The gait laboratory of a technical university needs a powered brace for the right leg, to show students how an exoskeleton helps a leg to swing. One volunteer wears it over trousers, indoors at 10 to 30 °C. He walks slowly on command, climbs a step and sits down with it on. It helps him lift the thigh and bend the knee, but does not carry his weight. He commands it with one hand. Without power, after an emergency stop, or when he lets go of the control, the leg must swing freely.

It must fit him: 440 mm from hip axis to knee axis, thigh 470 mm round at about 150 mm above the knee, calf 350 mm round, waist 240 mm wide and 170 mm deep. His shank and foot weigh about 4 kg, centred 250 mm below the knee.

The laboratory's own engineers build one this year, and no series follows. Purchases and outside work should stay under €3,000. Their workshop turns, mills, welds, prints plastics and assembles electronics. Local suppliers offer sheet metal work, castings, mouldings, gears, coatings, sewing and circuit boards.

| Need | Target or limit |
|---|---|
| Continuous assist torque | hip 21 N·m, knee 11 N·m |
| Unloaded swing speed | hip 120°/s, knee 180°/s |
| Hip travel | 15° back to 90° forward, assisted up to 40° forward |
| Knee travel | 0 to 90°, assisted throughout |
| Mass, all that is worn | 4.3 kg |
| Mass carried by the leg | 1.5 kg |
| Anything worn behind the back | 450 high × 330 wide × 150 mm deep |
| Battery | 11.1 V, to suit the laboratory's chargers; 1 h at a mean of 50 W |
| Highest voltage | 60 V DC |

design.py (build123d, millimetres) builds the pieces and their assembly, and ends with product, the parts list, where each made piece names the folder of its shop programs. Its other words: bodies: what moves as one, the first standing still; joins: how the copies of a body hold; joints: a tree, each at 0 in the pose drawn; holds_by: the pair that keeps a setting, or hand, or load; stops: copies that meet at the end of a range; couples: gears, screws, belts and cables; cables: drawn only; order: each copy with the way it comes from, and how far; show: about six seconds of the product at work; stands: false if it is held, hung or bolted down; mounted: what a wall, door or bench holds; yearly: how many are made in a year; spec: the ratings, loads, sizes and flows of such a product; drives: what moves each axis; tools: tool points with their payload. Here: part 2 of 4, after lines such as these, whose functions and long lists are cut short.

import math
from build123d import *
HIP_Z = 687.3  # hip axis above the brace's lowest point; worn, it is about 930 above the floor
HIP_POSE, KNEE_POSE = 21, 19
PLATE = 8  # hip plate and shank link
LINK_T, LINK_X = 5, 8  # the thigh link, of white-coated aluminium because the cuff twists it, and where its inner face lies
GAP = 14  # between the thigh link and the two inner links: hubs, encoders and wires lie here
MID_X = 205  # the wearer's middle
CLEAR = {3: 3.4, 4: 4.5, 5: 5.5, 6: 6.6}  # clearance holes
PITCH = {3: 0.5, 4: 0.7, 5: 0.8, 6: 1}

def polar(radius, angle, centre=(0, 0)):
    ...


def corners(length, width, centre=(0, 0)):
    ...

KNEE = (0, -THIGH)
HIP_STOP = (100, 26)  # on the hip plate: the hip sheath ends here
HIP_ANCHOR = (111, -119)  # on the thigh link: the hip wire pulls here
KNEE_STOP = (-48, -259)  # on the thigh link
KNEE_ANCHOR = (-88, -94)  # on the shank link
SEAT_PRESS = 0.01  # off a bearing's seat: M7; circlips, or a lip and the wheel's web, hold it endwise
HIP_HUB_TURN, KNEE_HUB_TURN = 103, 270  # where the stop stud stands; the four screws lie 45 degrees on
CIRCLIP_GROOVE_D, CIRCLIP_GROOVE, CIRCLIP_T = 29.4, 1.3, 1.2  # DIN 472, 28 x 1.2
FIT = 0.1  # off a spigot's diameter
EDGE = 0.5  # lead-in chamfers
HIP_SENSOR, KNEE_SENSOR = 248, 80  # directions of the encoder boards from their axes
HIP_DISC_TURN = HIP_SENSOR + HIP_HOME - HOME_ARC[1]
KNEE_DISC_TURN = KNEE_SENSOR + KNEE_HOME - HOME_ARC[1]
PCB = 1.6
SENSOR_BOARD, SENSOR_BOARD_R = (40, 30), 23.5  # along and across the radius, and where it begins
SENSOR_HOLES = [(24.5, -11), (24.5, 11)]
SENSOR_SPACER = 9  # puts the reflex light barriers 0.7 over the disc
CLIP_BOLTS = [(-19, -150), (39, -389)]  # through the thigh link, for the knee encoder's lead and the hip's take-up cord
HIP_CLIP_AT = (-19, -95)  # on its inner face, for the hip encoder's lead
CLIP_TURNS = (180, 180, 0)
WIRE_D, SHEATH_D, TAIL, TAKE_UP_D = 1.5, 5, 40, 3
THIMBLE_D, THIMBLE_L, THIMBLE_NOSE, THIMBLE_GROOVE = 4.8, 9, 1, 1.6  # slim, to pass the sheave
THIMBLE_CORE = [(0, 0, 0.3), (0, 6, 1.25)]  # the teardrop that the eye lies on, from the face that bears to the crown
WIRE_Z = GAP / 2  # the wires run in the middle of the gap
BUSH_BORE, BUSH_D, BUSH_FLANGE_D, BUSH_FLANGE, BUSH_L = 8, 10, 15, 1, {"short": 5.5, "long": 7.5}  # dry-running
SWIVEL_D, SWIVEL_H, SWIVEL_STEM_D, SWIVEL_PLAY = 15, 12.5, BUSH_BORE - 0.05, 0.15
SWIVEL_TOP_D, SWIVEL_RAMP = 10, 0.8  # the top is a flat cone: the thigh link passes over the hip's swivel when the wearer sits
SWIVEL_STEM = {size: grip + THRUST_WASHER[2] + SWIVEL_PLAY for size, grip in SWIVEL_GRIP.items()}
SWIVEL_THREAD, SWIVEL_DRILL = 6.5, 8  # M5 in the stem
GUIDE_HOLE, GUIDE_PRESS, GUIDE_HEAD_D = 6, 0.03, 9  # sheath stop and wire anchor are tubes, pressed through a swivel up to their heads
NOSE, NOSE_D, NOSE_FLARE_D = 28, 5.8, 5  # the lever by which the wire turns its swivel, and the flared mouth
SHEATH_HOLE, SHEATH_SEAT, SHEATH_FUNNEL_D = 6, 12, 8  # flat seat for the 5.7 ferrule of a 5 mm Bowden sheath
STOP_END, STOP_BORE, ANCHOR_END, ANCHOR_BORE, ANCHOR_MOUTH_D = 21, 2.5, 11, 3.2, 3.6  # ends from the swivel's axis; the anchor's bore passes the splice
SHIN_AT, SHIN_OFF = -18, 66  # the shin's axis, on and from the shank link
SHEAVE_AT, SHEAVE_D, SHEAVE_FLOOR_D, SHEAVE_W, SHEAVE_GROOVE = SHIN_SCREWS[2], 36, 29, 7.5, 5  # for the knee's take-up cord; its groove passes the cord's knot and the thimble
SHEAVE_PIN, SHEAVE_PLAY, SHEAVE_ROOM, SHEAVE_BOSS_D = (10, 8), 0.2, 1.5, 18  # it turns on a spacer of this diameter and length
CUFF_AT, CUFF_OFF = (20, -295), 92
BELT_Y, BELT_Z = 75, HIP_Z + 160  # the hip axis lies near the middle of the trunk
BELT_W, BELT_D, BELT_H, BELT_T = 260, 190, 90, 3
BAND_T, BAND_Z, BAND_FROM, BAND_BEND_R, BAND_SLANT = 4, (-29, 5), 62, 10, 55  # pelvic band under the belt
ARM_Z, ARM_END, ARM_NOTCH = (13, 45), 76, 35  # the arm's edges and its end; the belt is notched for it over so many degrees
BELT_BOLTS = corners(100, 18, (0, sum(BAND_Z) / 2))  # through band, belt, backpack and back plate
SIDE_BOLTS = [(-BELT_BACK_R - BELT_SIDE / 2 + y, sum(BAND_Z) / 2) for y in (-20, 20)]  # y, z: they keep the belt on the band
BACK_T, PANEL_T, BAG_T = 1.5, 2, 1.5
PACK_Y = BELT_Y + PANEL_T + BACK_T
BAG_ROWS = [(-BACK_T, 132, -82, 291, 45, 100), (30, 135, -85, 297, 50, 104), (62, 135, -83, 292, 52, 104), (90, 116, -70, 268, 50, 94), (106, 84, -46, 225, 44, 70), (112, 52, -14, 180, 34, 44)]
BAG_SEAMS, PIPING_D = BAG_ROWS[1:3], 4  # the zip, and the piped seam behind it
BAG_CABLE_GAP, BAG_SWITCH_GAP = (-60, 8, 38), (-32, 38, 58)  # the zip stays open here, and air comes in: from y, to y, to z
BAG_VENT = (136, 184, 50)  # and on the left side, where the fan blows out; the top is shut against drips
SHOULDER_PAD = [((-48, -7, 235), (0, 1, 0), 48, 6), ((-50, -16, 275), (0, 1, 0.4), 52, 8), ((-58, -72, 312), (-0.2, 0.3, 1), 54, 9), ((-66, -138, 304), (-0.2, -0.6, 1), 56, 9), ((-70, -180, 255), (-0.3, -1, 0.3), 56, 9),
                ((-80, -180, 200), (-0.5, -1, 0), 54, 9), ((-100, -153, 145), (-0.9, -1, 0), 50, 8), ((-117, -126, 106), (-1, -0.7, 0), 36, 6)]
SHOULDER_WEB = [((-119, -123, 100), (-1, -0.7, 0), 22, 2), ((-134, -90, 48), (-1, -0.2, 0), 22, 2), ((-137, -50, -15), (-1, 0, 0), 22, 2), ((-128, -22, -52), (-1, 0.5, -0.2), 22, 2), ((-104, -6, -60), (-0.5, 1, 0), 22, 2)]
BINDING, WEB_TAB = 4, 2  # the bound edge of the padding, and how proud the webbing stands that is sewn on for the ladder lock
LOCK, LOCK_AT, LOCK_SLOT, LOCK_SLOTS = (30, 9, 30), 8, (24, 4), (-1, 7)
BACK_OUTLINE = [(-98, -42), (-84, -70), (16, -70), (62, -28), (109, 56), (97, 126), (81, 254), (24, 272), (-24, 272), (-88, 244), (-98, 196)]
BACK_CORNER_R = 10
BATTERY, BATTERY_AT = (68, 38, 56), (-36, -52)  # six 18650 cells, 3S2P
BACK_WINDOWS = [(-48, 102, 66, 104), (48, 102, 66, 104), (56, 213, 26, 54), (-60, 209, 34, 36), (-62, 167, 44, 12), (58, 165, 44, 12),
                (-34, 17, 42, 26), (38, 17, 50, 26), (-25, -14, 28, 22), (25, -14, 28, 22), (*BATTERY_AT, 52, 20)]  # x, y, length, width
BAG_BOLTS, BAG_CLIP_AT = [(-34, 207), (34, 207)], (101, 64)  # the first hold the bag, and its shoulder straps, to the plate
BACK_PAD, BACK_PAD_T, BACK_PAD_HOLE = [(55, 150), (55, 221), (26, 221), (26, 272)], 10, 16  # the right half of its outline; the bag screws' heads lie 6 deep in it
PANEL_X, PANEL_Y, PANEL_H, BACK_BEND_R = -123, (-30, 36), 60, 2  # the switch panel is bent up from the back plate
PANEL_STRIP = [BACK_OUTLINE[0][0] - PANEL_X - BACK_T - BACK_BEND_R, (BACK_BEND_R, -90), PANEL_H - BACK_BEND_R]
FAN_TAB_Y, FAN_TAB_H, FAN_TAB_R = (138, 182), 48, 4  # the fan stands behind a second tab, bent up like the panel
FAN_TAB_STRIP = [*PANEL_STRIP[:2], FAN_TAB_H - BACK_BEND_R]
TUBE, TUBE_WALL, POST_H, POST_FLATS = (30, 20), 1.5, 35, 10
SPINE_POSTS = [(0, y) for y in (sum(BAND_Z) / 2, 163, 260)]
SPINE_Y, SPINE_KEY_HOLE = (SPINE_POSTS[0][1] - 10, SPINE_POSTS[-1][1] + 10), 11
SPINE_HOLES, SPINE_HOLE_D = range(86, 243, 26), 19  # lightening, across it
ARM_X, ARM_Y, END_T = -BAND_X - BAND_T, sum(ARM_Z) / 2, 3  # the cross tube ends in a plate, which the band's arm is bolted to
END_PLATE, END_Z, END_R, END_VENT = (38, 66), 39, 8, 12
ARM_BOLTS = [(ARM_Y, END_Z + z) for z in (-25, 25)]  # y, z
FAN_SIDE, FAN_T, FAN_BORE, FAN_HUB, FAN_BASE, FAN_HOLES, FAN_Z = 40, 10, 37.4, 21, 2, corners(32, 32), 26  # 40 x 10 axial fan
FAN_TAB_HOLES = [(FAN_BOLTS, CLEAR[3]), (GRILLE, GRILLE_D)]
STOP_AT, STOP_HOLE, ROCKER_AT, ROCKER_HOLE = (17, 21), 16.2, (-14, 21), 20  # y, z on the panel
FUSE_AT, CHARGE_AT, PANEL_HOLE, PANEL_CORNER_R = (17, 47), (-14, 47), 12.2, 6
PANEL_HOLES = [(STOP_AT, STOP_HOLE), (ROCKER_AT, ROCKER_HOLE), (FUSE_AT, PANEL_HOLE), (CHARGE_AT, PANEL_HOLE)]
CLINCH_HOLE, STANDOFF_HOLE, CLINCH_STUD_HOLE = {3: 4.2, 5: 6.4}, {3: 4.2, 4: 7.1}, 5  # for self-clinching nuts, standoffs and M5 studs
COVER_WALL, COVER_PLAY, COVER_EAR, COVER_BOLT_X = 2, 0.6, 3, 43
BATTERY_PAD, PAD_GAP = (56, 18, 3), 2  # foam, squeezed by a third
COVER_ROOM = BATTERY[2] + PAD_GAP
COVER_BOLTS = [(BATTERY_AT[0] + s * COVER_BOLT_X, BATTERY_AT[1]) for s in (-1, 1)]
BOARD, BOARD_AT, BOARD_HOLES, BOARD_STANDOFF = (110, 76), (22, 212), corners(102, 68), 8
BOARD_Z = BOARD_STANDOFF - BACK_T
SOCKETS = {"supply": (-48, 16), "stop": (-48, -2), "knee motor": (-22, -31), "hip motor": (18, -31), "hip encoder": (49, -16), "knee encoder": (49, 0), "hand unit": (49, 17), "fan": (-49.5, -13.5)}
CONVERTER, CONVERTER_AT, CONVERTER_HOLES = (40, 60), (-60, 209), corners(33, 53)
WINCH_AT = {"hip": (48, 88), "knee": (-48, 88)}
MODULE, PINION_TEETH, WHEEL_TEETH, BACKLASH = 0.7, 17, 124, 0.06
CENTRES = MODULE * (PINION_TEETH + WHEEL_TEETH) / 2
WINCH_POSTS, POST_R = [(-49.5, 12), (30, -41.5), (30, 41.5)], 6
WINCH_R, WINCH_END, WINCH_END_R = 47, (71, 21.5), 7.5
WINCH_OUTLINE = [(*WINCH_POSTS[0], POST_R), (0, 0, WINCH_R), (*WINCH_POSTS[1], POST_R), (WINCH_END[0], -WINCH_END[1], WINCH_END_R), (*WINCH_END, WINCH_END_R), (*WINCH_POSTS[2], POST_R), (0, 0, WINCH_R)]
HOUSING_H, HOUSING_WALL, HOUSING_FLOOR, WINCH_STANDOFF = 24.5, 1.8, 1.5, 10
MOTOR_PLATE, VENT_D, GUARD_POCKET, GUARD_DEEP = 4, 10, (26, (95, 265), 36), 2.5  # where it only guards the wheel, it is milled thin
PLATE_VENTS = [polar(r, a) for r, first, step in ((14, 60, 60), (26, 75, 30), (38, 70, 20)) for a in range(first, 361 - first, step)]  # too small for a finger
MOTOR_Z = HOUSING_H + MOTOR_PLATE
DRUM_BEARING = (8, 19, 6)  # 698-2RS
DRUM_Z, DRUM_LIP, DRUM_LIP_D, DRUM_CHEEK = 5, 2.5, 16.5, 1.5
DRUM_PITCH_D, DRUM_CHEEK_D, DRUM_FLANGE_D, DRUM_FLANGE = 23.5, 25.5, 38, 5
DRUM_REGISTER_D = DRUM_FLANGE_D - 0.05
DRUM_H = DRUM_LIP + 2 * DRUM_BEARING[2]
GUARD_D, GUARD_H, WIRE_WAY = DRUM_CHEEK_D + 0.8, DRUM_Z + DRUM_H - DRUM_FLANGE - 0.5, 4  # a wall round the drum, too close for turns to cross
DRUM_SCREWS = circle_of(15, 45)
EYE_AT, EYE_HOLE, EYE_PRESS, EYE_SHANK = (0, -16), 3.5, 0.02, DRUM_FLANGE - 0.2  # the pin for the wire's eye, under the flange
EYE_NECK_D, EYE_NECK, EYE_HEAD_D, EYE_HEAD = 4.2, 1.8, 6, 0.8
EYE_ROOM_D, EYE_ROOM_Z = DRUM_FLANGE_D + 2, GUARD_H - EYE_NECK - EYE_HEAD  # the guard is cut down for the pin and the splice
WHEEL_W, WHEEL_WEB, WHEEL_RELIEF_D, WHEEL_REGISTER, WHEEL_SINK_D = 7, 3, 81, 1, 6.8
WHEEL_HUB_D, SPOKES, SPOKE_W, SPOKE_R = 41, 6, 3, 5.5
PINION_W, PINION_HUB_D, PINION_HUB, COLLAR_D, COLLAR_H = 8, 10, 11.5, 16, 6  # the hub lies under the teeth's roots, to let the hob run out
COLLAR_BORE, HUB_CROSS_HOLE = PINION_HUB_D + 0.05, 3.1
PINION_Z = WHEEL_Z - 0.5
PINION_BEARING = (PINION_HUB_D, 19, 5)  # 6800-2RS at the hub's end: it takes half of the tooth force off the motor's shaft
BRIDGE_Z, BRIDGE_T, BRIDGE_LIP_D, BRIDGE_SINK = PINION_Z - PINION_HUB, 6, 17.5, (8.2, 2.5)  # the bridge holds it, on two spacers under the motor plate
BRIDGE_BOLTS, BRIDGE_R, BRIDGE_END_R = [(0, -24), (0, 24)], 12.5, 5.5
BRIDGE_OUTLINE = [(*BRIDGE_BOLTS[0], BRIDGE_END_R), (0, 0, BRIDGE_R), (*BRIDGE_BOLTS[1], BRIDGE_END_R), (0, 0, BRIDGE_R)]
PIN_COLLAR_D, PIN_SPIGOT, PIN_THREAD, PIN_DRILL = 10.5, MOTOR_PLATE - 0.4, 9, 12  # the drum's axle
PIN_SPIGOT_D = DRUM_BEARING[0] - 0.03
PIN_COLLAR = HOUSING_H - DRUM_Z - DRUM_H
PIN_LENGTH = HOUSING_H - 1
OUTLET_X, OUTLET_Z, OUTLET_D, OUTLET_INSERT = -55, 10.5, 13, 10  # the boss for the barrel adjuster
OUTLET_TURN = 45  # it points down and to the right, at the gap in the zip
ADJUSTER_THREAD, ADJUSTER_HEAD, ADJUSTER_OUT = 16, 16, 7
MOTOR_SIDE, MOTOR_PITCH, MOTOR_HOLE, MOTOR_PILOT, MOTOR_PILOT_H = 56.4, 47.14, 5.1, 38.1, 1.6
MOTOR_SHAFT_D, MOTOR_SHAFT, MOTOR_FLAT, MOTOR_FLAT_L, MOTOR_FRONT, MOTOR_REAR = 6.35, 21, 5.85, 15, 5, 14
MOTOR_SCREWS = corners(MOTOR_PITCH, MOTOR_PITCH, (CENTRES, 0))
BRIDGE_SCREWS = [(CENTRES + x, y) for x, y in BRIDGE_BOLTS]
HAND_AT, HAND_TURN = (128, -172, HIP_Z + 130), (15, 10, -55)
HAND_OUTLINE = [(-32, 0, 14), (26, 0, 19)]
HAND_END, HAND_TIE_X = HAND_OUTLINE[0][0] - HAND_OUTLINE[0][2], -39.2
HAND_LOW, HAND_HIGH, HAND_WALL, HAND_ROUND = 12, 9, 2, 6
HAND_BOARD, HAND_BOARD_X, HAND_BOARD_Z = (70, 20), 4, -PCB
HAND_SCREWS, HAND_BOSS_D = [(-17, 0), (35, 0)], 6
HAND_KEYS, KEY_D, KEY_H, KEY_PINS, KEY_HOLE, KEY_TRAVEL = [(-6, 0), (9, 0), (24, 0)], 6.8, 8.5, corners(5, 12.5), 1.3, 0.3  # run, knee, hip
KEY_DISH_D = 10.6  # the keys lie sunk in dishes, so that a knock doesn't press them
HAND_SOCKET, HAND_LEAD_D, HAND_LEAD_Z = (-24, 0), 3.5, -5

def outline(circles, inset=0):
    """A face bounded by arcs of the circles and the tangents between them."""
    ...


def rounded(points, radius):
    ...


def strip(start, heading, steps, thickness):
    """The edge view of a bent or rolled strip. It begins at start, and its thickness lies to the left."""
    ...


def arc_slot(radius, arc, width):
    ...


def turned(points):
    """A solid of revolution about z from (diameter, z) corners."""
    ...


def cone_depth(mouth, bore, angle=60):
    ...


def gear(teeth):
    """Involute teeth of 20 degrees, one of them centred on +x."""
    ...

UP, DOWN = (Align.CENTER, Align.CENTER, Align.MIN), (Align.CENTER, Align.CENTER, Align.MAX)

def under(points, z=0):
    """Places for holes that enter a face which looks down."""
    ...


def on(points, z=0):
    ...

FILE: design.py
def swivel(size):
    """A barrel on a stem that turns in a bush, so that it follows the wire. z = 0 on the link; the wire runs along x."""
    stem, end = SWIVEL_STEM_D, -SWIVEL_STEM[size]
    body = turned([(0, end), (stem - 0.6, end), (stem, end + 0.3), (stem, BUSH_FLANGE), (SWIVEL_D, BUSH_FLANGE), (SWIVEL_D, SWIVEL_H - SWIVEL_RAMP), (SWIVEL_TOP_D, SWIVEL_H), (0, SWIVEL_H)])
    with BuildPart() as part:
        add(body)
        with under([(0, 0)], end):
            Hole(5 / 2, SWIVEL_THREAD)  # M5
            Hole((5 - PITCH[5]) / 2, SWIVEL_DRILL)
        with Locations(Location((SWIVEL_D / 2, 0, WIRE_Z), (0, 90, 0))):
            CounterSinkHole(GUIDE_HOLE / 2, GUIDE_HEAD_D / 2, counter_sink_angle=90)
    return part.part


def make_short_swivel():
    return swivel("short")


def make_long_swivel():
    return swivel("long")


def guide_outside(end):
    """Diameter and z from a tube's nose to its head; z = 0 on the swivel's axis."""
    shank, side = GUIDE_HOLE + GUIDE_PRESS, SWIVEL_D / 2
    return [(NOSE_D, -NOSE), (NOSE_D, -side - EDGE), (shank, -side), (shank, side - (GUIDE_HEAD_D - shank) / 2), (GUIDE_HEAD_D, side), (GUIDE_HEAD_D, end)]


def guide(end, bore, mouth):
    body = turned([*guide_outside(end), *mouth, (bore, cone_depth(NOSE_FLARE_D, bore) - NOSE), (NOSE_FLARE_D, -NOSE)])
    with BuildPart() as tube:
        add(body)
    return tube.part


def make_sheath_stop():
    """The sheath's ferrule bears on the flat floor of its seat."""
    floor = STOP_END - SHEATH_SEAT
    return guide(STOP_END, STOP_BORE, [(SHEATH_FUNNEL_D, STOP_END), (SHEATH_HOLE, STOP_END - cone_depth(SHEATH_FUNNEL_D, SHEATH_HOLE)), (SHEATH_HOLE, floor), (STOP_BORE, floor)])


def make_wire_anchor():
    """The wire and its splice slide through it, and the thimble bears on the head."""
    return guide(ANCHOR_END, ANCHOR_BORE, [(ANCHOR_MOUTH_D, ANCHOR_END), (ANCHOR_BORE, ANCHOR_END - cone_depth(ANCHOR_MOUTH_D, ANCHOR_BORE))])


def make_thimble():
    """z = 0 on the anchor's head. The wire's eye is spliced tight round its core, between two cheeks."""
    core = outline(THIMBLE_CORE)
    with BuildPart() as thimble:
        Cylinder(THIMBLE_D / 2, THIMBLE_L, align=UP)
        chamfer(thimble.edges().group_by(Axis.Z)[-1], THIMBLE_NOSE)
        with BuildSketch(Plane.YZ):
            Rectangle(2 * THIMBLE_D, 3 * THIMBLE_L)
            add(core, mode=Mode.SUBTRACT)
        extrude(amount=THIMBLE_GROOVE / 2, both=True, mode=Mode.SUBTRACT)
    return thimble.part


# ================================================================ winch
WIRE_LINE = Rot(0, 0, OUTLET_TURN) * Pos(0, DRUM_PITCH_D / 2)  # the wire leaves the drum here, toward -x


def make_winch_housing():
    """A tub round the gears. Its posts sit over standoffs in the back plate; the wire leaves through the boss."""
    outlet = Plane(WIRE_LINE * Pos(OUTLET_X, 0, OUTLET_Z) * Rot(0, 90, 0))
    room = [(0, 0, WINCH_R), (WINCH_END[0], -WINCH_END[1], WINCH_END_R), (*WINCH_END, WINCH_END_R)]
    with BuildPart() as housing:
        with BuildSketch():
            add(outline(WINCH_OUTLINE))
        extrude(amount=HOUSING_H)
        with BuildSketch(outlet):
            Circle(OUTLET_D / 2)
        extrude(amount=2 * OUTLET_INSERT)
        with BuildSketch(Plane.XY.offset(HOUSING_FLOOR)):
            add(outline(room, HOUSING_WALL))
            with Locations(*WINCH_POSTS):
                Circle(POST_R, mode=Mode.SUBTRACT)
        extrude(amount=HOUSING_H, mode=Mode.SUBTRACT)
        with BuildSketch():
            Circle(GUARD_D / 2 + HOUSING_WALL)
            with Locations(WIRE_LINE):
                Rectangle(WINCH_R - HOUSING_WALL + 0.5, WIRE_WAY + 2 * HOUSING_WALL, align=(Align.MAX, Align.CENTER))  # a rib carries the sheath's thrust
            Circle(GUARD_D / 2, mode=Mode.SUBTRACT)
        extrude(amount=GUARD_H)
        with Locations(WIRE_LINE * Pos(0, 0, DRUM_Z + DRUM_CHEEK)):
            Box(WINCH_R - 3 * HOUSING_WALL, WIRE_WAY, GUARD_H, align=(Align.MAX, Align.CENTER, Align.MIN), mode=Mode.SUBTRACT)
        with on([(0, 0)], EYE_ROOM_Z):
            Cylinder(EYE_ROOM_D / 2, GUARD_H, align=UP, mode=Mode.SUBTRACT)
        Cylinder(GUARD_D / 2 + 1, DRUM_Z - 1, align=UP)
        Cylinder(PIN_COLLAR_D / 2, DRUM_Z + DRUM_LIP - 0.3, align=UP)  # under the lower bearing's inner ring
        with on([(0, 0)], DRUM_Z + DRUM_LIP - 0.3):
            CounterSinkHole(DRUM_BEARING[0] / 2 + FIT, DRUM_BEARING[0] / 2 + EDGE, counter_sink_angle=90)
        with under(WINCH_POSTS):
            CounterBoreHole(CLEAR[4] / 2, STANDOFF_HOLE[4] / 2 + 0.2, WINCH_STANDOFF - 1, HOUSING_H)
        with BuildSketch(outlet):
            Circle(7 / 2)  # M6 insert
        extrude(amount=OUTLET_INSERT + 1, mode=Mode.SUBTRACT)
        with BuildSketch(outlet):
            Circle(5 / 2)
        extrude(amount=2 * OUTLET_INSERT, mode=Mode.SUBTRACT)
    return housing.part


def make_motor_plate():
    """Motor pilot and drum axle are bored in one set-up, at the gears' centre distance."""
    pocket = arc_slot(*GUARD_POCKET)
    with BuildPart() as plate:
        with BuildSketch():
            add(outline(WINCH_OUTLINE))
        extrude(amount=MOTOR_PLATE)
        extrude(Pos(0, 0, MOTOR_PLATE) * pocket, GUARD_DEEP, dir=(0, 0, -1), mode=Mode.SUBTRACT)
        with on([(CENTRES, 0)], MOTOR_PLATE):
            CounterSinkHole((MOTOR_PILOT + FIT) / 2, (MOTOR_PILOT + FIT) / 2 + EDGE, counter_sink_angle=90)  # NEMA 23 pilot
        with on(MOTOR_SCREWS + BRIDGE_SCREWS, MOTOR_PLATE):
            Hole(4 / 2)  # M4
        with on([(0, 0)], MOTOR_PLATE):
            Hole(DRUM_BEARING[0] / 2)
        with on(WINCH_POSTS, MOTOR_PLATE):
            Hole(CLEAR[4] / 2)
        with on(PLATE_VENTS, MOTOR_PLATE):
            Hole(VENT_D / 2)
    return plate.part


def make_drum_axle():
    """z = 0 under the motor plate; the journal takes two 698 bearings and ends in the housing's floor."""
    d, spigot = DRUM_BEARING[0], PIN_SPIGOT_D
    body = turned([(0, -PIN_LENGTH), (d - 2 * EDGE, -PIN_LENGTH), (d, EDGE - PIN_LENGTH), (d, -PIN_COLLAR), (PIN_COLLAR_D, -PIN_COLLAR), (PIN_COLLAR_D, 0), (spigot, 0), (spigot, PIN_SPIGOT - EDGE), (spigot - 2 * EDGE, PIN_SPIGOT), (0, PIN_SPIGOT)])
    with BuildPart() as axle:
        add(body)
        with on([(0, 0)], PIN_SPIGOT):
            Hole(4 / 2, PIN_THREAD)  # M4
            Hole((4 - PITCH[4]) / 2, PIN_DRILL)
    return axle.part


def make_drum():
    """Holds five turns of wire, two of which stay on. The wire runs on to it straight from the pin under its flange."""
    seat, barrel, flange = DRUM_BEARING[1] - SEAT_PRESS, DRUM_PITCH_D - WIRE_D, DRUM_H - DRUM_FLANGE
    body = turned([(DRUM_LIP_D, 0), (DRUM_CHEEK_D, 0), (DRUM_CHEEK_D, DRUM_CHEEK), (barrel, DRUM_CHEEK), (barrel, flange), (DRUM_REGISTER_D, flange), (DRUM_REGISTER_D, DRUM_H - 0.3), (DRUM_REGISTER_D - 0.6, DRUM_H),
                   (seat + 2 * EDGE, DRUM_H), (seat, DRUM_H - EDGE), (seat, DRUM_LIP), (DRUM_LIP_D, DRUM_LIP)])
    with BuildPart() as drum:
        add(body)
        with on(DRUM_SCREWS, DRUM_H):
            Hole(3 / 2, DRUM_FLANGE)  # M3
        with on([EYE_AT], DRUM_H):
            Hole(EYE_HOLE / 2, DRUM_FLANGE)
    return drum.part


def eye_pin_outside():
    """Diameter and z from its tip to its head."""
    shank = EYE_HOLE + EYE_PRESS
    return [(shank - 0.6, EYE_SHANK), (shank, EYE_SHANK - EDGE), (shank, 0), (EYE_NECK_D, 0), (EYE_NECK_D, -EYE_NECK), (EYE_HEAD_D, -EYE_NECK), (EYE_HEAD_D, -EYE_NECK - EYE_HEAD)]


def make_eye_pin():
    """z = 0 under the drum's flange, into which it is pressed. The wire's eye lies round its neck, and the head keeps it on."""
    body = turned([(0, EYE_SHANK), *eye_pin_outside(), (0, -EYE_NECK - EYE_HEAD)])
    with BuildPart() as pin:
        add(body)
    return pin.part


def wheel_window():
    """The room between two spokes, about +x."""
    half = 180 / SPOKES
    with BuildSketch(mode=Mode.PRIVATE) as window:
        Circle(WHEEL_RELIEF_D / 2)
        Circle(WHEEL_HUB_D / 2, mode=Mode.SUBTRACT)
        apex = (SPOKE_W / 2 / math.sin(math.radians(half)), 0)
        Polygon(apex, polar(WHEEL_RELIEF_D, -half, apex), polar(WHEEL_RELIEF_D, half, apex), align=None, mode=Mode.INTERSECT)
        fillet(window.vertices(), SPOKE_R)
    return window.face()


def make_gear_wheel():
    """Sits over the drum's flange and shuts the bearings in. Like the pinion it is of 42CrMo4, cut as sold at about 300 HB."""
    web, window = WHEEL_W - WHEEL_WEB, wheel_window()
    with BuildPart() as wheel:
        extrude(gear(WHEEL_TEETH), WHEEL_W)
        Cylinder(WHEEL_RELIEF_D / 2, web - WHEEL_REGISTER, align=UP, mode=Mode.SUBTRACT)
        Cylinder(DRUM_FLANGE_D / 2, web, align=UP, mode=Mode.SUBTRACT)
        Hole(DRUM_LIP_D / 2)
        with BuildSketch():
            with PolarLocations(0, SPOKES):
                add(window)
        extrude(amount=WHEEL_W, mode=Mode.SUBTRACT)
        with on(DRUM_SCREWS, WHEEL_W):
            CounterSinkHole(CLEAR[3] / 2, WHEEL_SINK_D / 2, counter_sink_angle=90)
    return wheel.part

def make_pinion():
    """The collar's set screw passes through its hub, and bears on the flat of the motor's shaft."""
    with BuildPart() as pinion:
        extrude(gear(PINION_TEETH), PINION_W)
        Cylinder(PINION_HUB_D / 2, PINION_HUB, align=DOWN)
        chamfer(pinion.edges().group_by(Axis.Z)[0], EDGE)
        with on([(0, 0)], PINION_W):
            CounterSinkHole(MOTOR_SHAFT_D / 2, MOTOR_SHAFT_D / 2 + EDGE, counter_sink_angle=90)
        with Locations(Location((PINION_HUB_D / 2, 0, -COLLAR_H / 2), (0, 90, 0))):
            Hole(HUB_CROSS_HOLE / 2, PINION_HUB_D / 2)
    return pinion.part


def make_pinion_collar():
    with BuildPart() as collar:
        Cylinder(COLLAR_D / 2, COLLAR_H, align=DOWN)
        Hole(COLLAR_BORE / 2)
        with Locations(Location((COLLAR_D / 2, 0, -COLLAR_H / 2), (0, 90, 0))):
            Hole(3 / 2, COLLAR_D / 2)  # M3
    return collar.part


def make_pinion_bridge():
    """Its bearing is pressed in up to the lip. It centres itself on the pinion's hub before its screws are tightened."""
    seat = PINION_BEARING[1] - SEAT_PRESS
    with BuildPart() as bridge:
        with BuildSketch():
            add(outline(BRIDGE_OUTLINE))
        extrude(amount=BRIDGE_T)
        with under([(0, 0)]):
            CounterBoreHole(BRIDGE_LIP_D / 2, seat / 2, PINION_BEARING[2])
            CounterSinkHole(BRIDGE_LIP_D / 2, seat / 2 + EDGE, counter_sink_angle=90)
        with under(BRIDGE_BOLTS):
            CounterBoreHole(CLEAR[4] / 2, BRIDGE_SINK[0] / 2, BRIDGE_SINK[1])
    return bridge.part


# ================================================================ backpack
def winch_place(joint):
    return Pos(*WINCH_AT[joint]) * Rot(0, 0, 90)


def shifted(points, by):
    return [(x + by[0], y + by[1]) for x, y in points]


WINCH_BOLTS = [(x - b, y + a) for x, y in WINCH_AT.values() for a, b in WINCH_POSTS]
BOARD_BOLTS = shifted(BOARD_HOLES, BOARD_AT) + shifted(CONVERTER_HOLES, CONVERTER_AT)
SWITCH_PANEL = Plane(origin=(PANEL_X, 0, 0), x_dir=(0, 1, 0), z_dir=(-1, 0, 0))
FAN_TAB = Plane(origin=(PANEL_X + BACK_T, sum(FAN_TAB_Y) / 2, FAN_Z), x_dir=(0, 0, 1), z_dir=(1, 0, 0))  # its inner face
FRAME_END = Plane.YZ.offset(ARM_X - END_T)  # the end plate's inner face
BACK_HOLES = [(BELT_BOLTS + BAG_BOLTS, CLINCH_HOLE[5]), (SPINE_POSTS[:1], CLEAR[5]), (SPINE_POSTS[1:], CLINCH_STUD_HOLE), (WINCH_BOLTS + [BAG_CLIP_AT], STANDOFF_HOLE[4]), (BOARD_BOLTS, STANDOFF_HOLE[3]), (COVER_BOLTS, CLINCH_HOLE[3])]


def back_plate_face():
    with BuildSketch(mode=Mode.PRIVATE) as face:
        add(rounded(BACK_OUTLINE, BACK_CORNER_R))
        for x, y, length, width in BACK_WINDOWS:
            with Locations((x, y)):
                RectangleRounded(length, width, BACK_CORNER_R / 2, mode=Mode.SUBTRACT)
        for points, d in BACK_HOLES:
            with Locations(*points):
                Circle(d / 2, mode=Mode.SUBTRACT)
    return face.sketch


def make_back_plate():
    """Carries all that is in the bag, on self-clinching nuts, studs and standoffs."""
    face = back_plate_face()
    with BuildPart() as plate:
        extrude(face, BACK_T, dir=(0, 0, -1))
        with BuildSketch(Plane.XZ.offset(-PANEL_Y[0])):
            add(strip((BACK_OUTLINE[0][0], 0), 180, PANEL_STRIP, BACK_T))
        extrude(amount=PANEL_Y[1] - PANEL_Y[0], dir=(0, 1, 0))
        fillet(plate.edges().filter_by(Axis.X).group_by(Axis.Z)[-1], PANEL_CORNER_R)
        for (y, z), d in PANEL_HOLES:
            with Locations(SWITCH_PANEL * Pos(y, -z)):
                Hole(d / 2, BACK_T)
        with BuildSketch(Plane.XZ.offset(-FAN_TAB_Y[0])):
            add(strip((BACK_OUTLINE[0][0], 0), 180, FAN_TAB_STRIP, BACK_T))
        extrude(amount=FAN_TAB_Y[1] - FAN_TAB_Y[0], dir=(0, 1, 0))
        fillet(plate.edges(Select.LAST).filter_by(Axis.X).group_by(Axis.Z)[-1], FAN_TAB_R)
        with BuildSketch(FAN_TAB):
            for points, d in FAN_TAB_HOLES:
                with Locations(*points):
                    Circle(d / 2)
        extrude(amount=-BACK_T, mode=Mode.SUBTRACT)
    return plate.part


def make_spine():
    """Stands on edge over the plate's middle. Its three screws bear on the near wall, and go in through the far one."""
    deep, wide = TUBE
    with BuildPart() as spine:
        with BuildSketch(Plane.XZ.offset(-SPINE_Y[0])):
            with Locations((0, POST_H + deep / 2)):
                Rectangle(wide, deep)
                Rectangle(wide - 2 * TUBE_WALL, deep - 2 * TUBE_WALL, mode=Mode.SUBTRACT)
        extrude(amount=SPINE_Y[1] - SPINE_Y[0], dir=(0, 1, 0))
        with on(SPINE_POSTS, POST_H + deep):
            CounterBoreHole(CLEAR[5] / 2, SPINE_KEY_HOLE / 2, deep / 2)
        with Locations(Plane.YZ):
            with Locations(*[(y, POST_H + deep / 2) for y in SPINE_HOLES]):
                Hole(SPINE_HOLE_D / 2)
    return spine.part


def make_cross_tube():
    """Takes the hip's torque, as torsion, from the end plate to the spine."""
    with BuildPart() as tube:
        with BuildSketch(FRAME_END):
            with Locations((ARM_Y, POST_H + TUBE[1] / 2)):
                Rectangle(*TUBE)
                Rectangle(TUBE[0] - 2 * TUBE_WALL, TUBE[1] - 2 * TUBE_WALL, mode=Mode.SUBTRACT)
        extrude(amount=END_T + TUBE[1] / 2 - ARM_X)
    return tube.part


def make_end_plate():
    """x and y are the backpack's y and z."""
    with BuildPart() as plate:
        with BuildSketch():
            with Locations((ARM_Y, END_Z)):
                RectangleRounded(*END_PLATE, END_R)
            with Locations(*ARM_BOLTS):
                Circle(CLINCH_HOLE[5] / 2, mode=Mode.SUBTRACT)
            with Locations((ARM_Y, POST_H + TUBE[1] / 2)):
                Circle(END_VENT / 2, mode=Mode.SUBTRACT)  # vents the tube for welding
        extrude(amount=END_T)
    return plate.part


def make_back_pad():
    """Spreads the spine's push over the wearer's back, between the shoulder straps."""
    with BuildPart() as pad:
        with BuildSketch():
            add(rounded(BACK_PAD + [(-x, y) for x, y in BACK_PAD[::-1]], BACK_CORNER_R / 2))
            with Locations(*BAG_BOLTS):
                Circle(BACK_PAD_HOLE / 2, mode=Mode.SUBTRACT)
        extrude(amount=BACK_PAD_T)
    return pad.part


def make_battery_cover():
    """Presses the pack on the back plate through a foam pad; two screws free it."""
    length, width = (v + 2 * COVER_PLAY for v in BATTERY[:2])
    with BuildPart() as cover:
        with BuildSketch():
            RectangleRounded(length + 2 * COVER_WALL, width + 2 * COVER_WALL, 2 + COVER_WALL)
        extrude(amount=COVER_ROOM + COVER_WALL)
        with BuildSketch():
            SlotCenterToCenter(2 * COVER_BOLT_X, 12)
        extrude(amount=COVER_EAR + 2)
        with BuildSketch():
            RectangleRounded(length, width, 2)
        extrude(amount=COVER_ROOM, mode=Mode.SUBTRACT)
        with BuildSketch(Plane.XZ):
            with Locations((0, BATTERY[2] / 2)):
                RectangleRounded(length - 18, BATTERY[2] - 16, 6)  # for air and the leads
        extrude(amount=width, both=True, mode=Mode.SUBTRACT)
        with BuildSketch(Plane.YZ):
            with Locations((0, BATTERY[2] / 2 + 3)):
                RectangleRounded(width - 18, BATTERY[2] - 22, 6)
        extrude(amount=length, both=True, mode=Mode.SUBTRACT)
        with under([(-COVER_BOLT_X, 0), (COVER_BOLT_X, 0)]):
            CounterBoreHole(CLEAR[3] / 2, 3.5, 2)  # over the nuts
    return cover.part


def make_battery_pad():
    with BuildPart() as pad:
        with BuildSketch():
            RectangleRounded(*BATTERY_PAD[:2], 3)
        extrude(amount=BATTERY_PAD[2])
    return pad.part


def board(size, holes, at=(0, 0), pins=(), pin_d=1):
    with BuildPart(mode=Mode.PRIVATE) as part:
        with BuildSketch():
            with Locations(at):
                RectangleRounded(*size, 2)
            for points, d in (holes, (pins, pin_d)):
                if points:
                    with Locations(*points):
                        Circle(d / 2, mode=Mode.SUBTRACT)
        extrude(amount=PCB)
    return part.part


def make_main_board():
    return board(BOARD, (BOARD_HOLES, 3.2))


def make_encoder_board():
    return board(SENSOR_BOARD, (SENSOR_HOLES, 3.2), (SENSOR_BOARD[0] / 2, 0))


def make_hand_board():
    return board(HAND_BOARD, (HAND_SCREWS, 2.7), (HAND_BOARD_X, 0), [p for key in HAND_KEYS for p in shifted(KEY_PINS, key)], KEY_HOLE)


# ================================================================ hand unit
def hand_shell(height):
    """One half of the case, from the seam up (or down, if height is negative)."""
    way = math.copysign(1, height)
    with BuildPart(mode=Mode.PRIVATE) as room:
        extrude(outline(HAND_OUTLINE, HAND_WALL), abs(height) - HAND_WALL, dir=(0, 0, way))
        fillet(room.edges().group_by(Axis.Z)[-1 if way > 0 else 0], HAND_ROUND - HAND_WALL)
    with BuildPart(mode=Mode.PRIVATE) as shell:
        extrude(outline(HAND_OUTLINE), abs(height), dir=(0, 0, way))
        fillet(shell.edges().group_by(Axis.Z)[-1 if way > 0 else 0], HAND_ROUND)
        add(room.part, mode=Mode.SUBTRACT)
    return shell.part


def make_hand_case_top():
    shell = hand_shell(HAND_HIGH)
    with BuildPart() as top:
        add(shell)
        with on(HAND_SCREWS):
            Cylinder(HAND_BOSS_D / 2, HAND_HIGH - 1, align=UP)
        with under(HAND_SCREWS):
            Hole(1.8 / 2, HAND_HIGH - 1.5)  # for 2.2 tapping screws
        with Locations((HAND_END + 0.3, 0, 1)):  # a tongue closes the lead's notch
            Box(HAND_WALL - 0.4, HAND_LEAD_D - 0.3, 1 - HAND_LEAD_Z - HAND_LEAD_D / 2, align=(Align.MIN, Align.CENTER, Align.MAX))
        with on(HAND_KEYS, HAND_HIGH):
            CounterSinkHole(KEY_D / 2 + 0.4, KEY_DISH_D / 2, HAND_WALL, 100)
    return top.part


def make_hand_case_bottom():
    shell = hand_shell(-HAND_LOW)
    with BuildPart() as bottom:
        add(shell)
        with BuildSketch(Plane.XY.offset(-2)):  # a lip locates the top
            add(outline(HAND_OUTLINE, HAND_WALL - 0.5))
            add(outline(HAND_OUTLINE, HAND_WALL + 1.2), mode=Mode.SUBTRACT)
        extrude(amount=2)
        with BuildSketch():
            add(outline(HAND_OUTLINE, HAND_WALL + 0.2))
            add(outline(HAND_OUTLINE, HAND_WALL + 1.2), mode=Mode.SUBTRACT)
        extrude(amount=1.5)
        with on(HAND_SCREWS, HAND_BOARD_Z):
            Cylinder(HAND_BOSS_D / 2 + 1, HAND_LOW + HAND_BOARD_Z - 1, align=DOWN)
        with under(HAND_SCREWS, -HAND_LOW):
            CounterBoreHole(2.7 / 2, 2.4, HAND_LOW - 4)
        with BuildSketch(Plane.YZ.offset(HAND_END)):  # the lead is laid in with its plug on
            SlotCenterToCenter(-2 * HAND_LEAD_Z, HAND_LEAD_D + 0.2, rotation=90)
        extrude(amount=4, mode=Mode.SUBTRACT)
    return bottom.part


# ================================================================ bought: backpack
def bag_row(z, half, bottom, top, low, high, inset=0):
    return Pos(0, 0, z) * outline([(low - half, bottom + low, low), (half - low, bottom + low, low), (half - high, top - high, high), (high - half, top - high, high)], inset)


def make_backpack_back():
    with BuildPart() as panel:
        extrude(bag_row(*BAG_ROWS[0]), PANEL_T, dir=(0, 0, -1))
        with on(BELT_BOLTS + SPINE_POSTS[:1] + BAG_BOLTS):
            Hole(CLEAR[5] / 2)  # punched at assembly
        with Locations((ARM_X + BAND_T / 2, ARM_Y)):
            Box(BAND_T + 1, ARM_Z[1] - ARM_Z[0] + 1, 4 * PANEL_T + 2, mode=Mode.SUBTRACT)  # slit for the band's arm
    return panel.part


def make_backpack_front():
    inner = [bag_row(*row, BAG_T * (1 + k / 2)) for k, row in enumerate(BAG_ROWS)]
    with BuildPart() as bag:
        loft([bag_row(*row) for row in BAG_ROWS])
        for row in BAG_SEAMS:
            seam = bag_row(*row).outer_wire()
            sweep(Plane(seam @ 0, z_dir=seam % 0) * Face(Wire.make_circle(PIPING_D / 2)), seam)
        loft([Pos(0, 0, -0.5) * inner[0], *inner[1:-2], Pos(0, 0, -1) * inner[-2], Pos(0, 0, -BAG_T) * inner[-1]], mode=Mode.SUBTRACT)
        for side, (start, end, deep) in ((1, BAG_CABLE_GAP), (-1, BAG_SWITCH_GAP), (-1, BAG_VENT)):
            with BuildSketch(Plane.YZ):
                with Locations(((start + end) / 2, 0)):
                    RectangleRounded(end - start, 2 * deep, 8)
            extrude(amount=side * BELT_W, mode=Mode.SUBTRACT)
    return bag.part


def ladder_lock():
    with BuildPart(mode=Mode.PRIVATE) as lock:
        Box(*LOCK)
        fillet(lock.edges(), 2)
        with BuildSketch(Plane.XZ):
            with Locations(*[(0, z) for z in LOCK_SLOTS]):
                RectangleRounded(*LOCK_SLOT, 1)
        extrude(amount=LOCK[1], both=True, mode=Mode.SUBTRACT)
    return lock.part


def padding(width, thick):
    """The section of a padded strap between its bound edges."""
    with BuildSketch(mode=Mode.PRIVATE) as section:
        SlotOverall(width - 2 * BINDING, thick)
        SlotOverall(width, thick / 2)
    return section.face()


def make_shoulder_strap(side=1):
    """Padded over the shoulder; below its ladder lock, webbing runs to the bag's corner."""
    def stations(rows):
        places = [Vector(side * row[0][0], *row[0][1:]) for row in rows]
        for k, (_, (nx, ny, nz), width, thick) in enumerate(rows):
            along = (places[min(k + 1, len(rows) - 1)] - places[max(k - 1, 0)]).normalized()
            yield Plane(places[k], along.cross(Vector(side * nx, ny, nz)), along), width, thick

    pad, web, lock = list(stations(SHOULDER_PAD)), list(stations(SHOULDER_WEB)), ladder_lock()
    padded = [plane * padding(width, thick) for plane, width, thick in pad]
    with BuildPart() as strap:
        loft(padded)
        loft([plane * rounded(corners(web[0][1], thick / 2 + WEB_TAB, (0, -thick / 4 - WEB_TAB / 2)), WEB_TAB / 3) for plane, _, thick in pad[-2:]])
        loft([plane * rounded(corners(width, thick), thick / 3) for plane, width, thick in web])
        add(pad[-1][0].location * Pos(0, 0, LOCK_AT) * lock)
        for place, size in ((SHOULDER_PAD[0][0], (40, 8, 24)), (SHOULDER_WEB[-1][0], (22, 8, 24))):
            with Locations((side * place[0], -size[1] / 2, place[2])):
                Box(*size)  # tabs, sewn to the back
    return strap.part


# ================================================================ bought: drives and electrics
def motor_length(top, tall):
    with BuildPart(mode=Mode.PRIVATE) as block:
        with BuildSketch(Plane.XY.offset(top - tall)) as side:
            Rectangle(MOTOR_SIDE, MOTOR_SIDE)
            with PolarLocations(MOTOR_PITCH / math.sqrt(2) + 5, 4, 45):
                SlotCenterToCenter(10, 9.6, mode=Mode.SUBTRACT)  # room for the screws' heads
        extrude(amount=tall)
    return block.part


def make_motor_caps(length):
    rear = motor_length(MOTOR_REAR - length, MOTOR_REAR)
    with BuildPart() as caps:
        Box(MOTOR_SIDE, MOTOR_SIDE, MOTOR_FRONT, align=DOWN)
        chamfer(caps.edges().filter_by(Axis.Z), 4)
        Cylinder(MOTOR_PILOT / 2, MOTOR_PILOT_H, align=UP)
        with on([(0, 0)], MOTOR_PILOT_H):
            Hole(MOTOR_SHAFT_D / 2 + 0.1, MOTOR_PILOT_H + MOTOR_FRONT - 1)
        with on(corners(MOTOR_PITCH, MOTOR_PITCH)):
            Hole(MOTOR_HOLE / 2, MOTOR_FRONT)
        add(rear)
        with Locations((0, -MOTOR_SIDE / 2, MOTOR_REAR / 2 - length)):
            Box(9, 4, 6)  # where the leads come out
    return caps.part


def make_motor_stator(length):
    return motor_length(-MOTOR_FRONT, length - MOTOR_FRONT - MOTOR_REAR)


def make_motor_shaft():
    low = 1.2 - MOTOR_FRONT
    with BuildPart() as shaft:
        with Locations((0, 0, low)):
            Cylinder(MOTOR_SHAFT_D / 2, MOTOR_SHAFT - low, align=UP)
        chamfer(shaft.edges().group_by(Axis.Z)[-1], EDGE)
        with Locations((MOTOR_FLAT - MOTOR_SHAFT_D / 2, 0, MOTOR_SHAFT)):
            Box(MOTOR_SHAFT_D, MOTOR_SHAFT_D, MOTOR_FLAT_L, align=(Align.MIN, Align.CENTER, Align.MAX), mode=Mode.SUBTRACT)
    return shaft.part


def make_adjuster():
    """z = 0 under its head; M6, with a seat for a 5 mm sheath's ferrule."""
    seat = ADJUSTER_HEAD - SHEATH_SEAT
    return turned([(2.4, -ADJUSTER_THREAD), (6, -ADJUSTER_THREAD), (6, 0), (9, 0), (9, ADJUSTER_HEAD), (SHEATH_HOLE, ADJUSTER_HEAD), (SHEATH_HOLE, seat), (2.4, seat)])


def make_battery():
    with BuildPart() as pack:
        Box(*BATTERY, align=UP)
        fillet(pack.edges().filter_by(Axis.X), 9)
        fillet(pack.faces().filter_by(Axis.X).edges(), 3)
    return pack.part


def make_converter():
    base = board(CONVERTER, (CONVERTER_HOLES, 3.2))
    with BuildPart() as module:
        add(base)
        with on([(0, 0)], PCB):
            Cylinder(9, 12, align=UP)  # choke
        with on([(-16, 0), (16, 0)], PCB):
            Box(7, 30, 16, align=UP)  # heat sinks
        with on(corners(11, 28), PCB):
            Cylinder(4, 13, align=UP)
        with on([(0, -25), (0, 25)], PCB):
            Box(11, 8, 10, align=UP)  # terminals: in, out
    return module.part


def make_fan_frame():
    """z = 0 on the outlet face; the leads leave at -y."""
    with BuildPart() as frame:
        with BuildSketch():
            RectangleRounded(FAN_SIDE, FAN_SIDE, 3.4)
            Circle(FAN_BORE / 2, mode=Mode.SUBTRACT)
        extrude(amount=FAN_T)
        with BuildSketch():
            Circle(FAN_HUB / 2)
            with PolarLocations((FAN_HUB + FAN_BORE) / 4, 3, -90):
                Rectangle((FAN_BORE - FAN_HUB) / 2 + 1.5, 3.8)  # struts
        extrude(amount=FAN_BASE)
        with on(FAN_HOLES):
            Hole(3.5 / 2)
    return frame.part


def make_fan_rotor():
    low, tall = FAN_BASE + 0.4, FAN_T - FAN_BASE - 0.9
    with BuildPart() as rotor:
        with Locations((0, 0, low + tall / 2)):
            with PolarLocations(FAN_BORE / 2 - 4, 7):
                Box(10, 9, 0.8, rotation=(40, 0, 0))  # blades
            Cylinder(FAN_BORE / 2 - 0.6, tall, mode=Mode.INTERSECT)
            Cylinder(FAN_HUB / 2, tall)
    return rotor.part


def make_key_body():
    with BuildPart() as body:
        Box(12, 12, 3.5, align=UP)
        with on([(0, 0)], 3.5):
            Hole(KEY_D / 2 + 0.1, 1.3)
        with on(KEY_PINS, 1.3):
            Box(1, 0.6, 4.8, align=DOWN)
    return body.part


def make_key_button():
    return turned([(0, 2.2 + KEY_TRAVEL), (KEY_D, 2.2 + KEY_TRAVEL), (KEY_D, KEY_H - 0.4), (KEY_D - 0.8, KEY_H), (0, KEY_H)])


NUT_Z = -2  # where the units' nuts stand as sold; they are run on up to the panel
STOP_TRAVEL, STOP_TABS = 4, [(0, -6.65), (0, 6.65)]


def make_stop_body():
    return turned([(0, -9.5), (16, -9.5), (16, 0), (20, 0), (20, 4), (18, 5), (13.4, 5), (13.4, 0), (0, 0)])


def make_stop_head():
    with BuildPart() as head:
        with Locations((0, 0, 13)):
            Cylinder(15, 14, align=UP)
        fillet(head.edges().group_by(Axis.Z)[-1], 7)
        fillet(head.edges().group_by(Axis.Z)[0], 1.5)
        with Locations((0, 0, STOP_TRAVEL + 0.2)):
            Cylinder(6.55, 10, align=UP)
    return head.part


def make_stop_nut():
    with BuildPart() as nut:
        with BuildSketch(Plane.XY.offset(NUT_Z)):
            Circle(10)
            with PolarLocations(10, 12):
                Circle(1, mode=Mode.SUBTRACT)
            Circle(8, mode=Mode.SUBTRACT)
        extrude(amount=-4)
    return nut.part


def make_stop_contacts():
    with BuildPart() as contacts:
        with Locations((0, 0, -9.5)):
            Box(20, 20, 6, align=DOWN)
            Box(17.3, 17.8, 18.5, align=DOWN)
        with on(STOP_TABS, -28):
            Box(2.8, 0.5, 6, align=DOWN)
    return contacts.part


ROCKER_BALL, ROCKER_TIP, ROCKER_TABS = 16.6, 10, [(0, -3.5), (0, 3.5)]


def make_rocker_body():
    r = ROCKER_HOLE / 2 - 0.15
    with BuildPart() as body:
        Cylinder(11.5, 2, align=UP)
        fillet(body.edges().group_by(Axis.Z)[-1], 1)
        Cylinder(r, 14, align=DOWN)
        with BuildSketch(Plane.XZ):
            Polygon((-r, -BACK_T), (-r - 0.7, -BACK_T - 0.4), (0.2 - r, -13), (r - 0.2, -13), (r + 0.7, -BACK_T - 0.4), (r, -BACK_T), align=None)  # wings that snap behind the panel
        extrude(amount=2.5, both=True)
        Sphere(ROCKER_BALL / 2 + 0.2, mode=Mode.SUBTRACT)
        with on(ROCKER_TABS, -14):
            Box(4.8, 0.8, 8, align=DOWN)
    return body.part


def make_rocker():
    r = ROCKER_BALL / 2
    with BuildPart() as rocker:
        with Locations(Rot(ROCKER_TIP, 0, 0)):
            Sphere(r)
            with Locations((0, 0, -r / 2)):
                Box(2 * r, 2 * r, r, align=DOWN, mode=Mode.SUBTRACT)
            for side, align in ((1, Align.MIN), (-1, Align.MAX)):
                with Locations(Location((0, 0, 1.8), (side * ROCKER_TIP, 0, 0))):
                    Box(3 * r, 3 * r, 2 * r, align=(Align.CENTER, align, Align.MIN), mode=Mode.SUBTRACT)
    return rocker.part


FUSE_TABS, CHARGE_TABS = [(0, -3), (0, 3)], [(0, 0), (0, -4), (0, 4)]  # the socket's are pin, sleeve and an unused switch
JACK_NECK, JACK_FLATS, JACK_L, JACK_FLANGE_D, JACK_FLANGE, JACK_MOUTH, JACK_DEEP, JACK_PIN, JACK_TAG = 12, 11, 14, 13.8, 2, 6.3, 10, 2.45, (2.2, 0.4, 4.5)
PANEL_NUT, PANEL_NUT_H = 14, 4.3


def make_fuse_holder():
    body = turned([(0, -24), (10, -24), (10, -11), (12, -11), (12, 0), (15, 0), (15, 2), (12.5, 2), (12.5, 8), (11, 9), (0, 9)])
    with BuildPart() as holder:
        add(body)
        with on(FUSE_TABS, -24):
            Box(4.8, 0.5, 6, align=DOWN)
    return holder.part


def make_charge_socket():
    with BuildPart() as body:
        Cylinder(JACK_NECK / 2, JACK_L, align=DOWN)
        Box(JACK_NECK, JACK_FLATS, 2 * JACK_L, mode=Mode.INTERSECT)
        Cylinder(JACK_FLANGE_D / 2, JACK_FLANGE, align=UP)
        chamfer(body.edges().group_by(Axis.Z)[-1], EDGE)
        with Locations((0, 0, JACK_FLANGE)):
            Cylinder(JACK_MOUTH / 2, JACK_DEEP, align=DOWN, mode=Mode.SUBTRACT)
    return body.part


def make_charge_contacts():
    wide, thick, long = JACK_TAG
    with BuildPart() as metal:
        with Locations((0, 0, JACK_FLANGE - JACK_DEEP)):
            Cylinder(JACK_PIN / 2, JACK_DEEP - 1, align=UP)
        fillet(metal.edges().group_by(Axis.Z)[-1], 0.3 * JACK_PIN)
        for x, y in CHARGE_TABS:
            with Locations((x, y, -JACK_L - long / 2)):
                Box(wide, thick, long)
            with Locations(Location((x, y, -JACK_L - 0.65 * long), (90, 0, 0))):
                Cylinder(0.28 * wide, 2, mode=Mode.SUBTRACT)  # wire eye
    return metal.part


def make_panel_nut():
    """M12 x 1, behind the panel."""
    with BuildPart() as nut:
        with BuildSketch(Plane.XY.offset(NUT_Z)):
            RegularPolygon(PANEL_NUT / 2, 6, major_radius=False, rotation=30)
            Circle(JACK_NECK / 2 + 0.02, mode=Mode.SUBTRACT)
        extrude(amount=-PANEL_NUT_H)
    return nut.part


TIE_W, TIE_T, TIE_HEAD = 2.5, 1, (5, 4.7, 3.6)


def make_cable_tie():
    """Drawn tight round a lead that runs along y."""
    r = HAND_LEAD_D / 2
    with BuildPart() as tie:
        with Locations((-r - TIE_T / 2, 0, -r - TIE_HEAD[2] / 2)):
            Box(*TIE_HEAD)
            fillet(tie.edges().filter_by(Axis.Z), TIE_HEAD[0] / 5)
            fillet(tie.faces().sort_by(Axis.Z)[0].edges(), TIE_T / 3)
            Box(2 * TIE_T, TIE_W + 0.6, TIE_HEAD[2], mode=Mode.SUBTRACT)
            Box(TIE_T, TIE_W, TIE_HEAD[2])  # the tail, cut flush
        with BuildSketch(Plane.XZ):
            for size, mode in ((r + TIE_T, Mode.ADD), (r, Mode.SUBTRACT)):
                Circle(size, mode=mode)
                Rectangle(size, size, align=(Align.MAX, Align.MAX), mode=mode)
        extrude(amount=TIE_W / 2, both=True)
    return tie.part


CLIP_T, CLIP_D, BUNDLE_D = 1.2, 4, 8
CLIP_GRIP = 2 * CLIP_T


def clip_loop(d):
    """x and z of the lead in a P-clip."""
    return -8 - d / 2, CLIP_T + d / 2


def make_p_clip(d):
    """The screw on the z axis; the lead runs along y."""
    x, z = clip_loop(d)
    with BuildPart() as clip:
        with BuildSketch(Plane.XZ):
            with Locations((x, z)):
                Circle(z)
            with Locations((x, 0)):
                Rectangle(5 - x, CLIP_GRIP, align=(Align.MIN, Align.MIN))
            with Locations((x, z)):
                Circle(d / 2, mode=Mode.SUBTRACT)
        extrude(amount=5, both=True)
        Hole(4.4 / 2)
    return clip.part


# ================================================================ bought: standard parts
def make_screw(kind, d, length):
    """Origin under the head, or on top of a countersunk or set screw; shank toward -z."""
    tip = [(0, -length), (0.76 * d, -length), (d, 0.12 * d - length)]
    key = {3: 2, 4: 2.5, 5: 3}.get(d, 1.5)
    head, top, key = {
        "ISO7380": ([(d, 0), (1.9 * d, 0), (1.9 * d, 0.1 * d), (1.5 * d, 0.35 * d), (0.85 * d, 0.55 * d)], 0.55 * d, key),
        "ISO4762": ([(d, 0), (1.5 * d + 1, 0), (1.5 * d + 1, 0.9 * d), (1.3 * d + 1, d)], d, 0.75 * d),
        "ISO10642": ([(d, -0.62 * d), (2.24 * d, 0)], 0, key),
        "ISO4026": ([(d, 0)], 0, d / 2),
        "TAPPING": ([(d, 0), (1.9 * d, 0), (1.9 * d, 0.48 * d), (1.3 * d, 0.83 * d)], 0.83 * d, 1.5),
    }[kind]
    body = turned([*tip, *head, (0, top)])
    with BuildPart() as screw:
        add(body)
        with BuildSketch(Plane.XY.offset(top)):
            RegularPolygon(key / 2, 6, major_radius=False)
        extrude(amount=-0.4 * d, mode=Mode.SUBTRACT)
    return screw.part


def make_ring(bore, outside, height, z=0):
    return turned([(bore, z), (outside, z), (outside, z + height), (bore, z + height)])


def make_dowel(d, length):
    return turned([(0, 0), (d - 2 * EDGE, 0), (d, EDGE), (d, length - EDGE), (d - 2 * EDGE, length), (0, length)])


def make_bush(size):
    """z = 0 under its flange."""
    end = BUSH_FLANGE - BUSH_L[size]
    return turned([(BUSH_BORE, end), (BUSH_D, end), (BUSH_D, 0), (BUSH_FLANGE_D, 0), (BUSH_FLANGE_D, BUSH_FLANGE), (BUSH_BORE, BUSH_FLANGE)])


def make_nut(d, flats, height):
    with BuildPart() as nut:
        with BuildSketch():
            RegularPolygon(flats / 2, 6, major_radius=False)
            Circle(d / 2, mode=Mode.SUBTRACT)
        extrude(amount=height)
    return nut.part


def make_clinch_nut(d, outside, height):
    return turned([(d, -0.9), (CLINCH_HOLE[d], -0.9), (CLINCH_HOLE[d], 0), (outside, 0), (outside, height), (d, height)])


def make_clinch_stud(d, length):
    """z = 0 on its head, which lies flush in the sheet."""
    return turned([(0, 0), (d, 0), (d, length - 0.12 * d), (0.76 * d, length), (0, length)])


def make_circlip():
    outer = CIRCLIP_GROOVE_D / 2
    with BuildPart() as clip:
        with BuildSketch():
            Circle(outer)
            with Locations((0, -0.6)):
                Circle(outer - 2.3, mode=Mode.SUBTRACT)
            with Locations((-4.8, -11.2), (4.8, -11.2)):
                Circle(2.2)
                Circle(1, mode=Mode.SUBTRACT)  # for the pliers
            Rectangle(5.4, 2 * outer, align=(Align.CENTER, Align.MAX), mode=Mode.SUBTRACT)
        extrude(amount=CIRCLIP_T)
    return clip.part


# ================================================================ where things lie
FLIP = Rot(180, 0, 0)
SIDE = Plane(origin=(LINK_X, 0, HIP_Z), x_dir=(0, -1, 0), z_dir=(-1, 0, 0)).location
HIP = SIDE * Pos(0, 0, -GAP - PLATE)
LINK = SIDE * Rot(0, 0, HIP_POSE)
SHANK = LINK * Pos(*KNEE, -GAP - PLATE) * Rot(0, 0, -KNEE_POSE)
LIMB = Plane(origin=(0, 0, 0), x_dir=(0, 0, -1), z_dir=(0, 1, 0)).location  # from a link's axes to a cuff's

SHIN = SHANK * Pos(SHIN_AT, 0, -SHIN_OFF) * LIMB
SHEAVE = SHANK * Pos(*SHEAVE_AT, -SHEAVE_PIN[1] / 2)
CUFF = LINK * Pos(*CUFF_AT, -CUFF_OFF) * LIMB
WAIST = Pos(MID_X, BELT_Y, BELT_Z)
PACK = Plane(origin=(MID_X, PACK_Y, BELT_Z), x_dir=(-1, 0, 0), z_dir=(0, 1, 0)).location
HAND = Pos(*HAND_AT) * Rot(0, 0, HAND_TURN[2]) * Rot(HAND_TURN[0], HAND_TURN[1], 0)
HUBS = [LINK * Rot(0, 0, HIP_HUB_TURN), LINK * Pos(*KNEE) * Rot(0, 0, KNEE_HUB_TURN)]
DISCS = [HIP * Pos(0, 0, PLATE) * Rot(0, 0, HIP_DISC_TURN), SHANK * Pos(0, 0, PLATE) * Rot(0, 0, KNEE_DISC_TURN)]
SENSORS = [LINK * Pos(*at) * Rot(0, 0, turn) * Pos(SENSOR_BOARD_R, 0, -SENSOR_SPACER) * FLIP for at, turn in (((0, 0), HIP_SENSOR), (KNEE, KNEE_SENSOR))]
CLIPS = [LINK * Pos(*at) * Rot(0, 0, turn) * FLIP for at, turn in zip(CLIP_BOLTS + [HIP_CLIP_AT], CLIP_TURNS)]
WINCHES = [PACK * winch_place(joint) for joint in WINCH_AT]
MOTORS = [w * Pos(CENTRES, 0, MOTOR_Z) * FLIP for w in WINCHES]
DRUMS = [w * Pos(0, 0, DRUM_Z) for w in WINCHES]  # a tooth of the wheel faces a gap of the pinion
PINIONS = [w * Pos(CENTRES, 0, PINION_Z) for w in WINCHES]
BRIDGES = [w * Pos(CENTRES, 0, BRIDGE_Z) for w in WINCHES]
OUTLETS = [w * WIRE_LINE * Pos(OUTLET_X, 0, OUTLET_Z) * Rot(0, -90, 0) for w in WINCHES]
STOP_BUTTON, ROCKER, FUSE, CHARGE = (PACK * SWITCH_PANEL.location * Pos(y, -z) for (y, z), _ in PANEL_HOLES)
BAG_CLIP = PACK * Pos(*BAG_CLIP_AT, WINCH_STANDOFF - BACK_T) * Rot(0, 0, 180)
FAN = PACK * FAN_TAB.location
ARM_NUTS = [PACK * FRAME_END.location * Pos(y, z) * FLIP for y, z in ARM_BOLTS]
BELT_SIDES = [WAIST * Pos(-BELT_W / 2, y, z) * Rot(0, -90, 0) for y, z in SIDE_BOLTS]


def point(place, x=0, y=0, z=0):
    return (place * Pos(x, y, z)).position


def way(place, x=0, y=0, z=1):
    return (point(place, x, y, z) - point(place)).normalized()


def aimed(place, target):
    """A swivel's place, turned until its +x points away from the far end of the wire."""
    seen = (place.inverse() * Pos(target)).position
    return place * Rot(0, 0, math.degrees(math.atan2(-seen.Y, -seen.X)))


SEATS = [HIP * Pos(*HIP_STOP, PLATE), LINK * Pos(*KNEE_STOP) * FLIP, LINK * Pos(*HIP_ANCHOR) * FLIP, SHANK * Pos(*KNEE_ANCHOR, PLATE)]
STOPS = [aimed(stop, anchor.position) for stop, anchor in zip(SEATS[:2], SEATS[2:])]
ANCHORS = [aimed(anchor, stop.position) for stop, anchor in zip(SEATS[:2], SEATS[2:])]
SWIVELS = {"short": [STOPS[1], ANCHORS[0]], "long": [STOPS[0], ANCHORS[1]]}
THIMBLES = [a * Pos(ANCHOR_END, 0, WIRE_Z) * Rot(0, 90, 0) for a in ANCHORS]
EYE_PINS = [d * Pos(*EYE_AT, DRUM_H - DRUM_FLANGE) for d in DRUMS]


# ================================================================ cables
def along(place, *points, body="frame"):
    return [(body, point(place, *p)) for p in points]


def cable(d, finish, stations):
    """A cable through (body, place) stations; at each it heads between its two neighbours."""
    places = [p for _, p in stations]
    legs = [(b - a).normalized() for a, b in zip(places, places[1:])]
    headings = [(a + b).normalized() for a, b in zip(legs[:1] + legs, legs + legs[-1:])]
    return {"d": d, "finish": finish, "through": [[body, [round(v, 2) for v in p], [round(v, 3) for v in h]] for (body, p), h in zip(stations, headings)]}


def socket(name, *heights, pin=0):
    x, y = shifted([SOCKETS[name]], BOARD_AT)[0]
    return along(PACK, *[(x, y + pin, BOARD_Z + PCB + h) for h in heights])


def from_adjuster(k):
    return along(OUTLETS[k], (0, 0, ADJUSTER_OUT + ADJUSTER_HEAD - SHEATH_SEAT), (0, 0, ADJUSTER_OUT + ADJUSTER_HEAD + 2))


def into_stop(k, body):
    return along(STOPS[k], (STOP_END + 2, 0, WIRE_Z), (STOP_END - SHEATH_SEAT, 0, WIRE_Z), body=body)


def thimble_eye(k, body):
    """From its throat in the anchor round the thimble, and back; the crown is its middle station."""
    (_, _, tip), (_, far, r) = THIMBLE_CORE
    half = [(WIRE_D / 2, -WIRE_D), (tip + WIRE_D / 2, 0), *[polar(r + WIRE_D / 2, a, (0, far)) for a in (0, 45, 90)]]
    return along(THIMBLES[k], *[(0, y, z) for y, z in half], *[(0, -y, z) for y, z in half[-2::-1]], body=body)


def crown(k, body):
    eye = thimble_eye(k, body)
    return eye[len(eye) // 2]
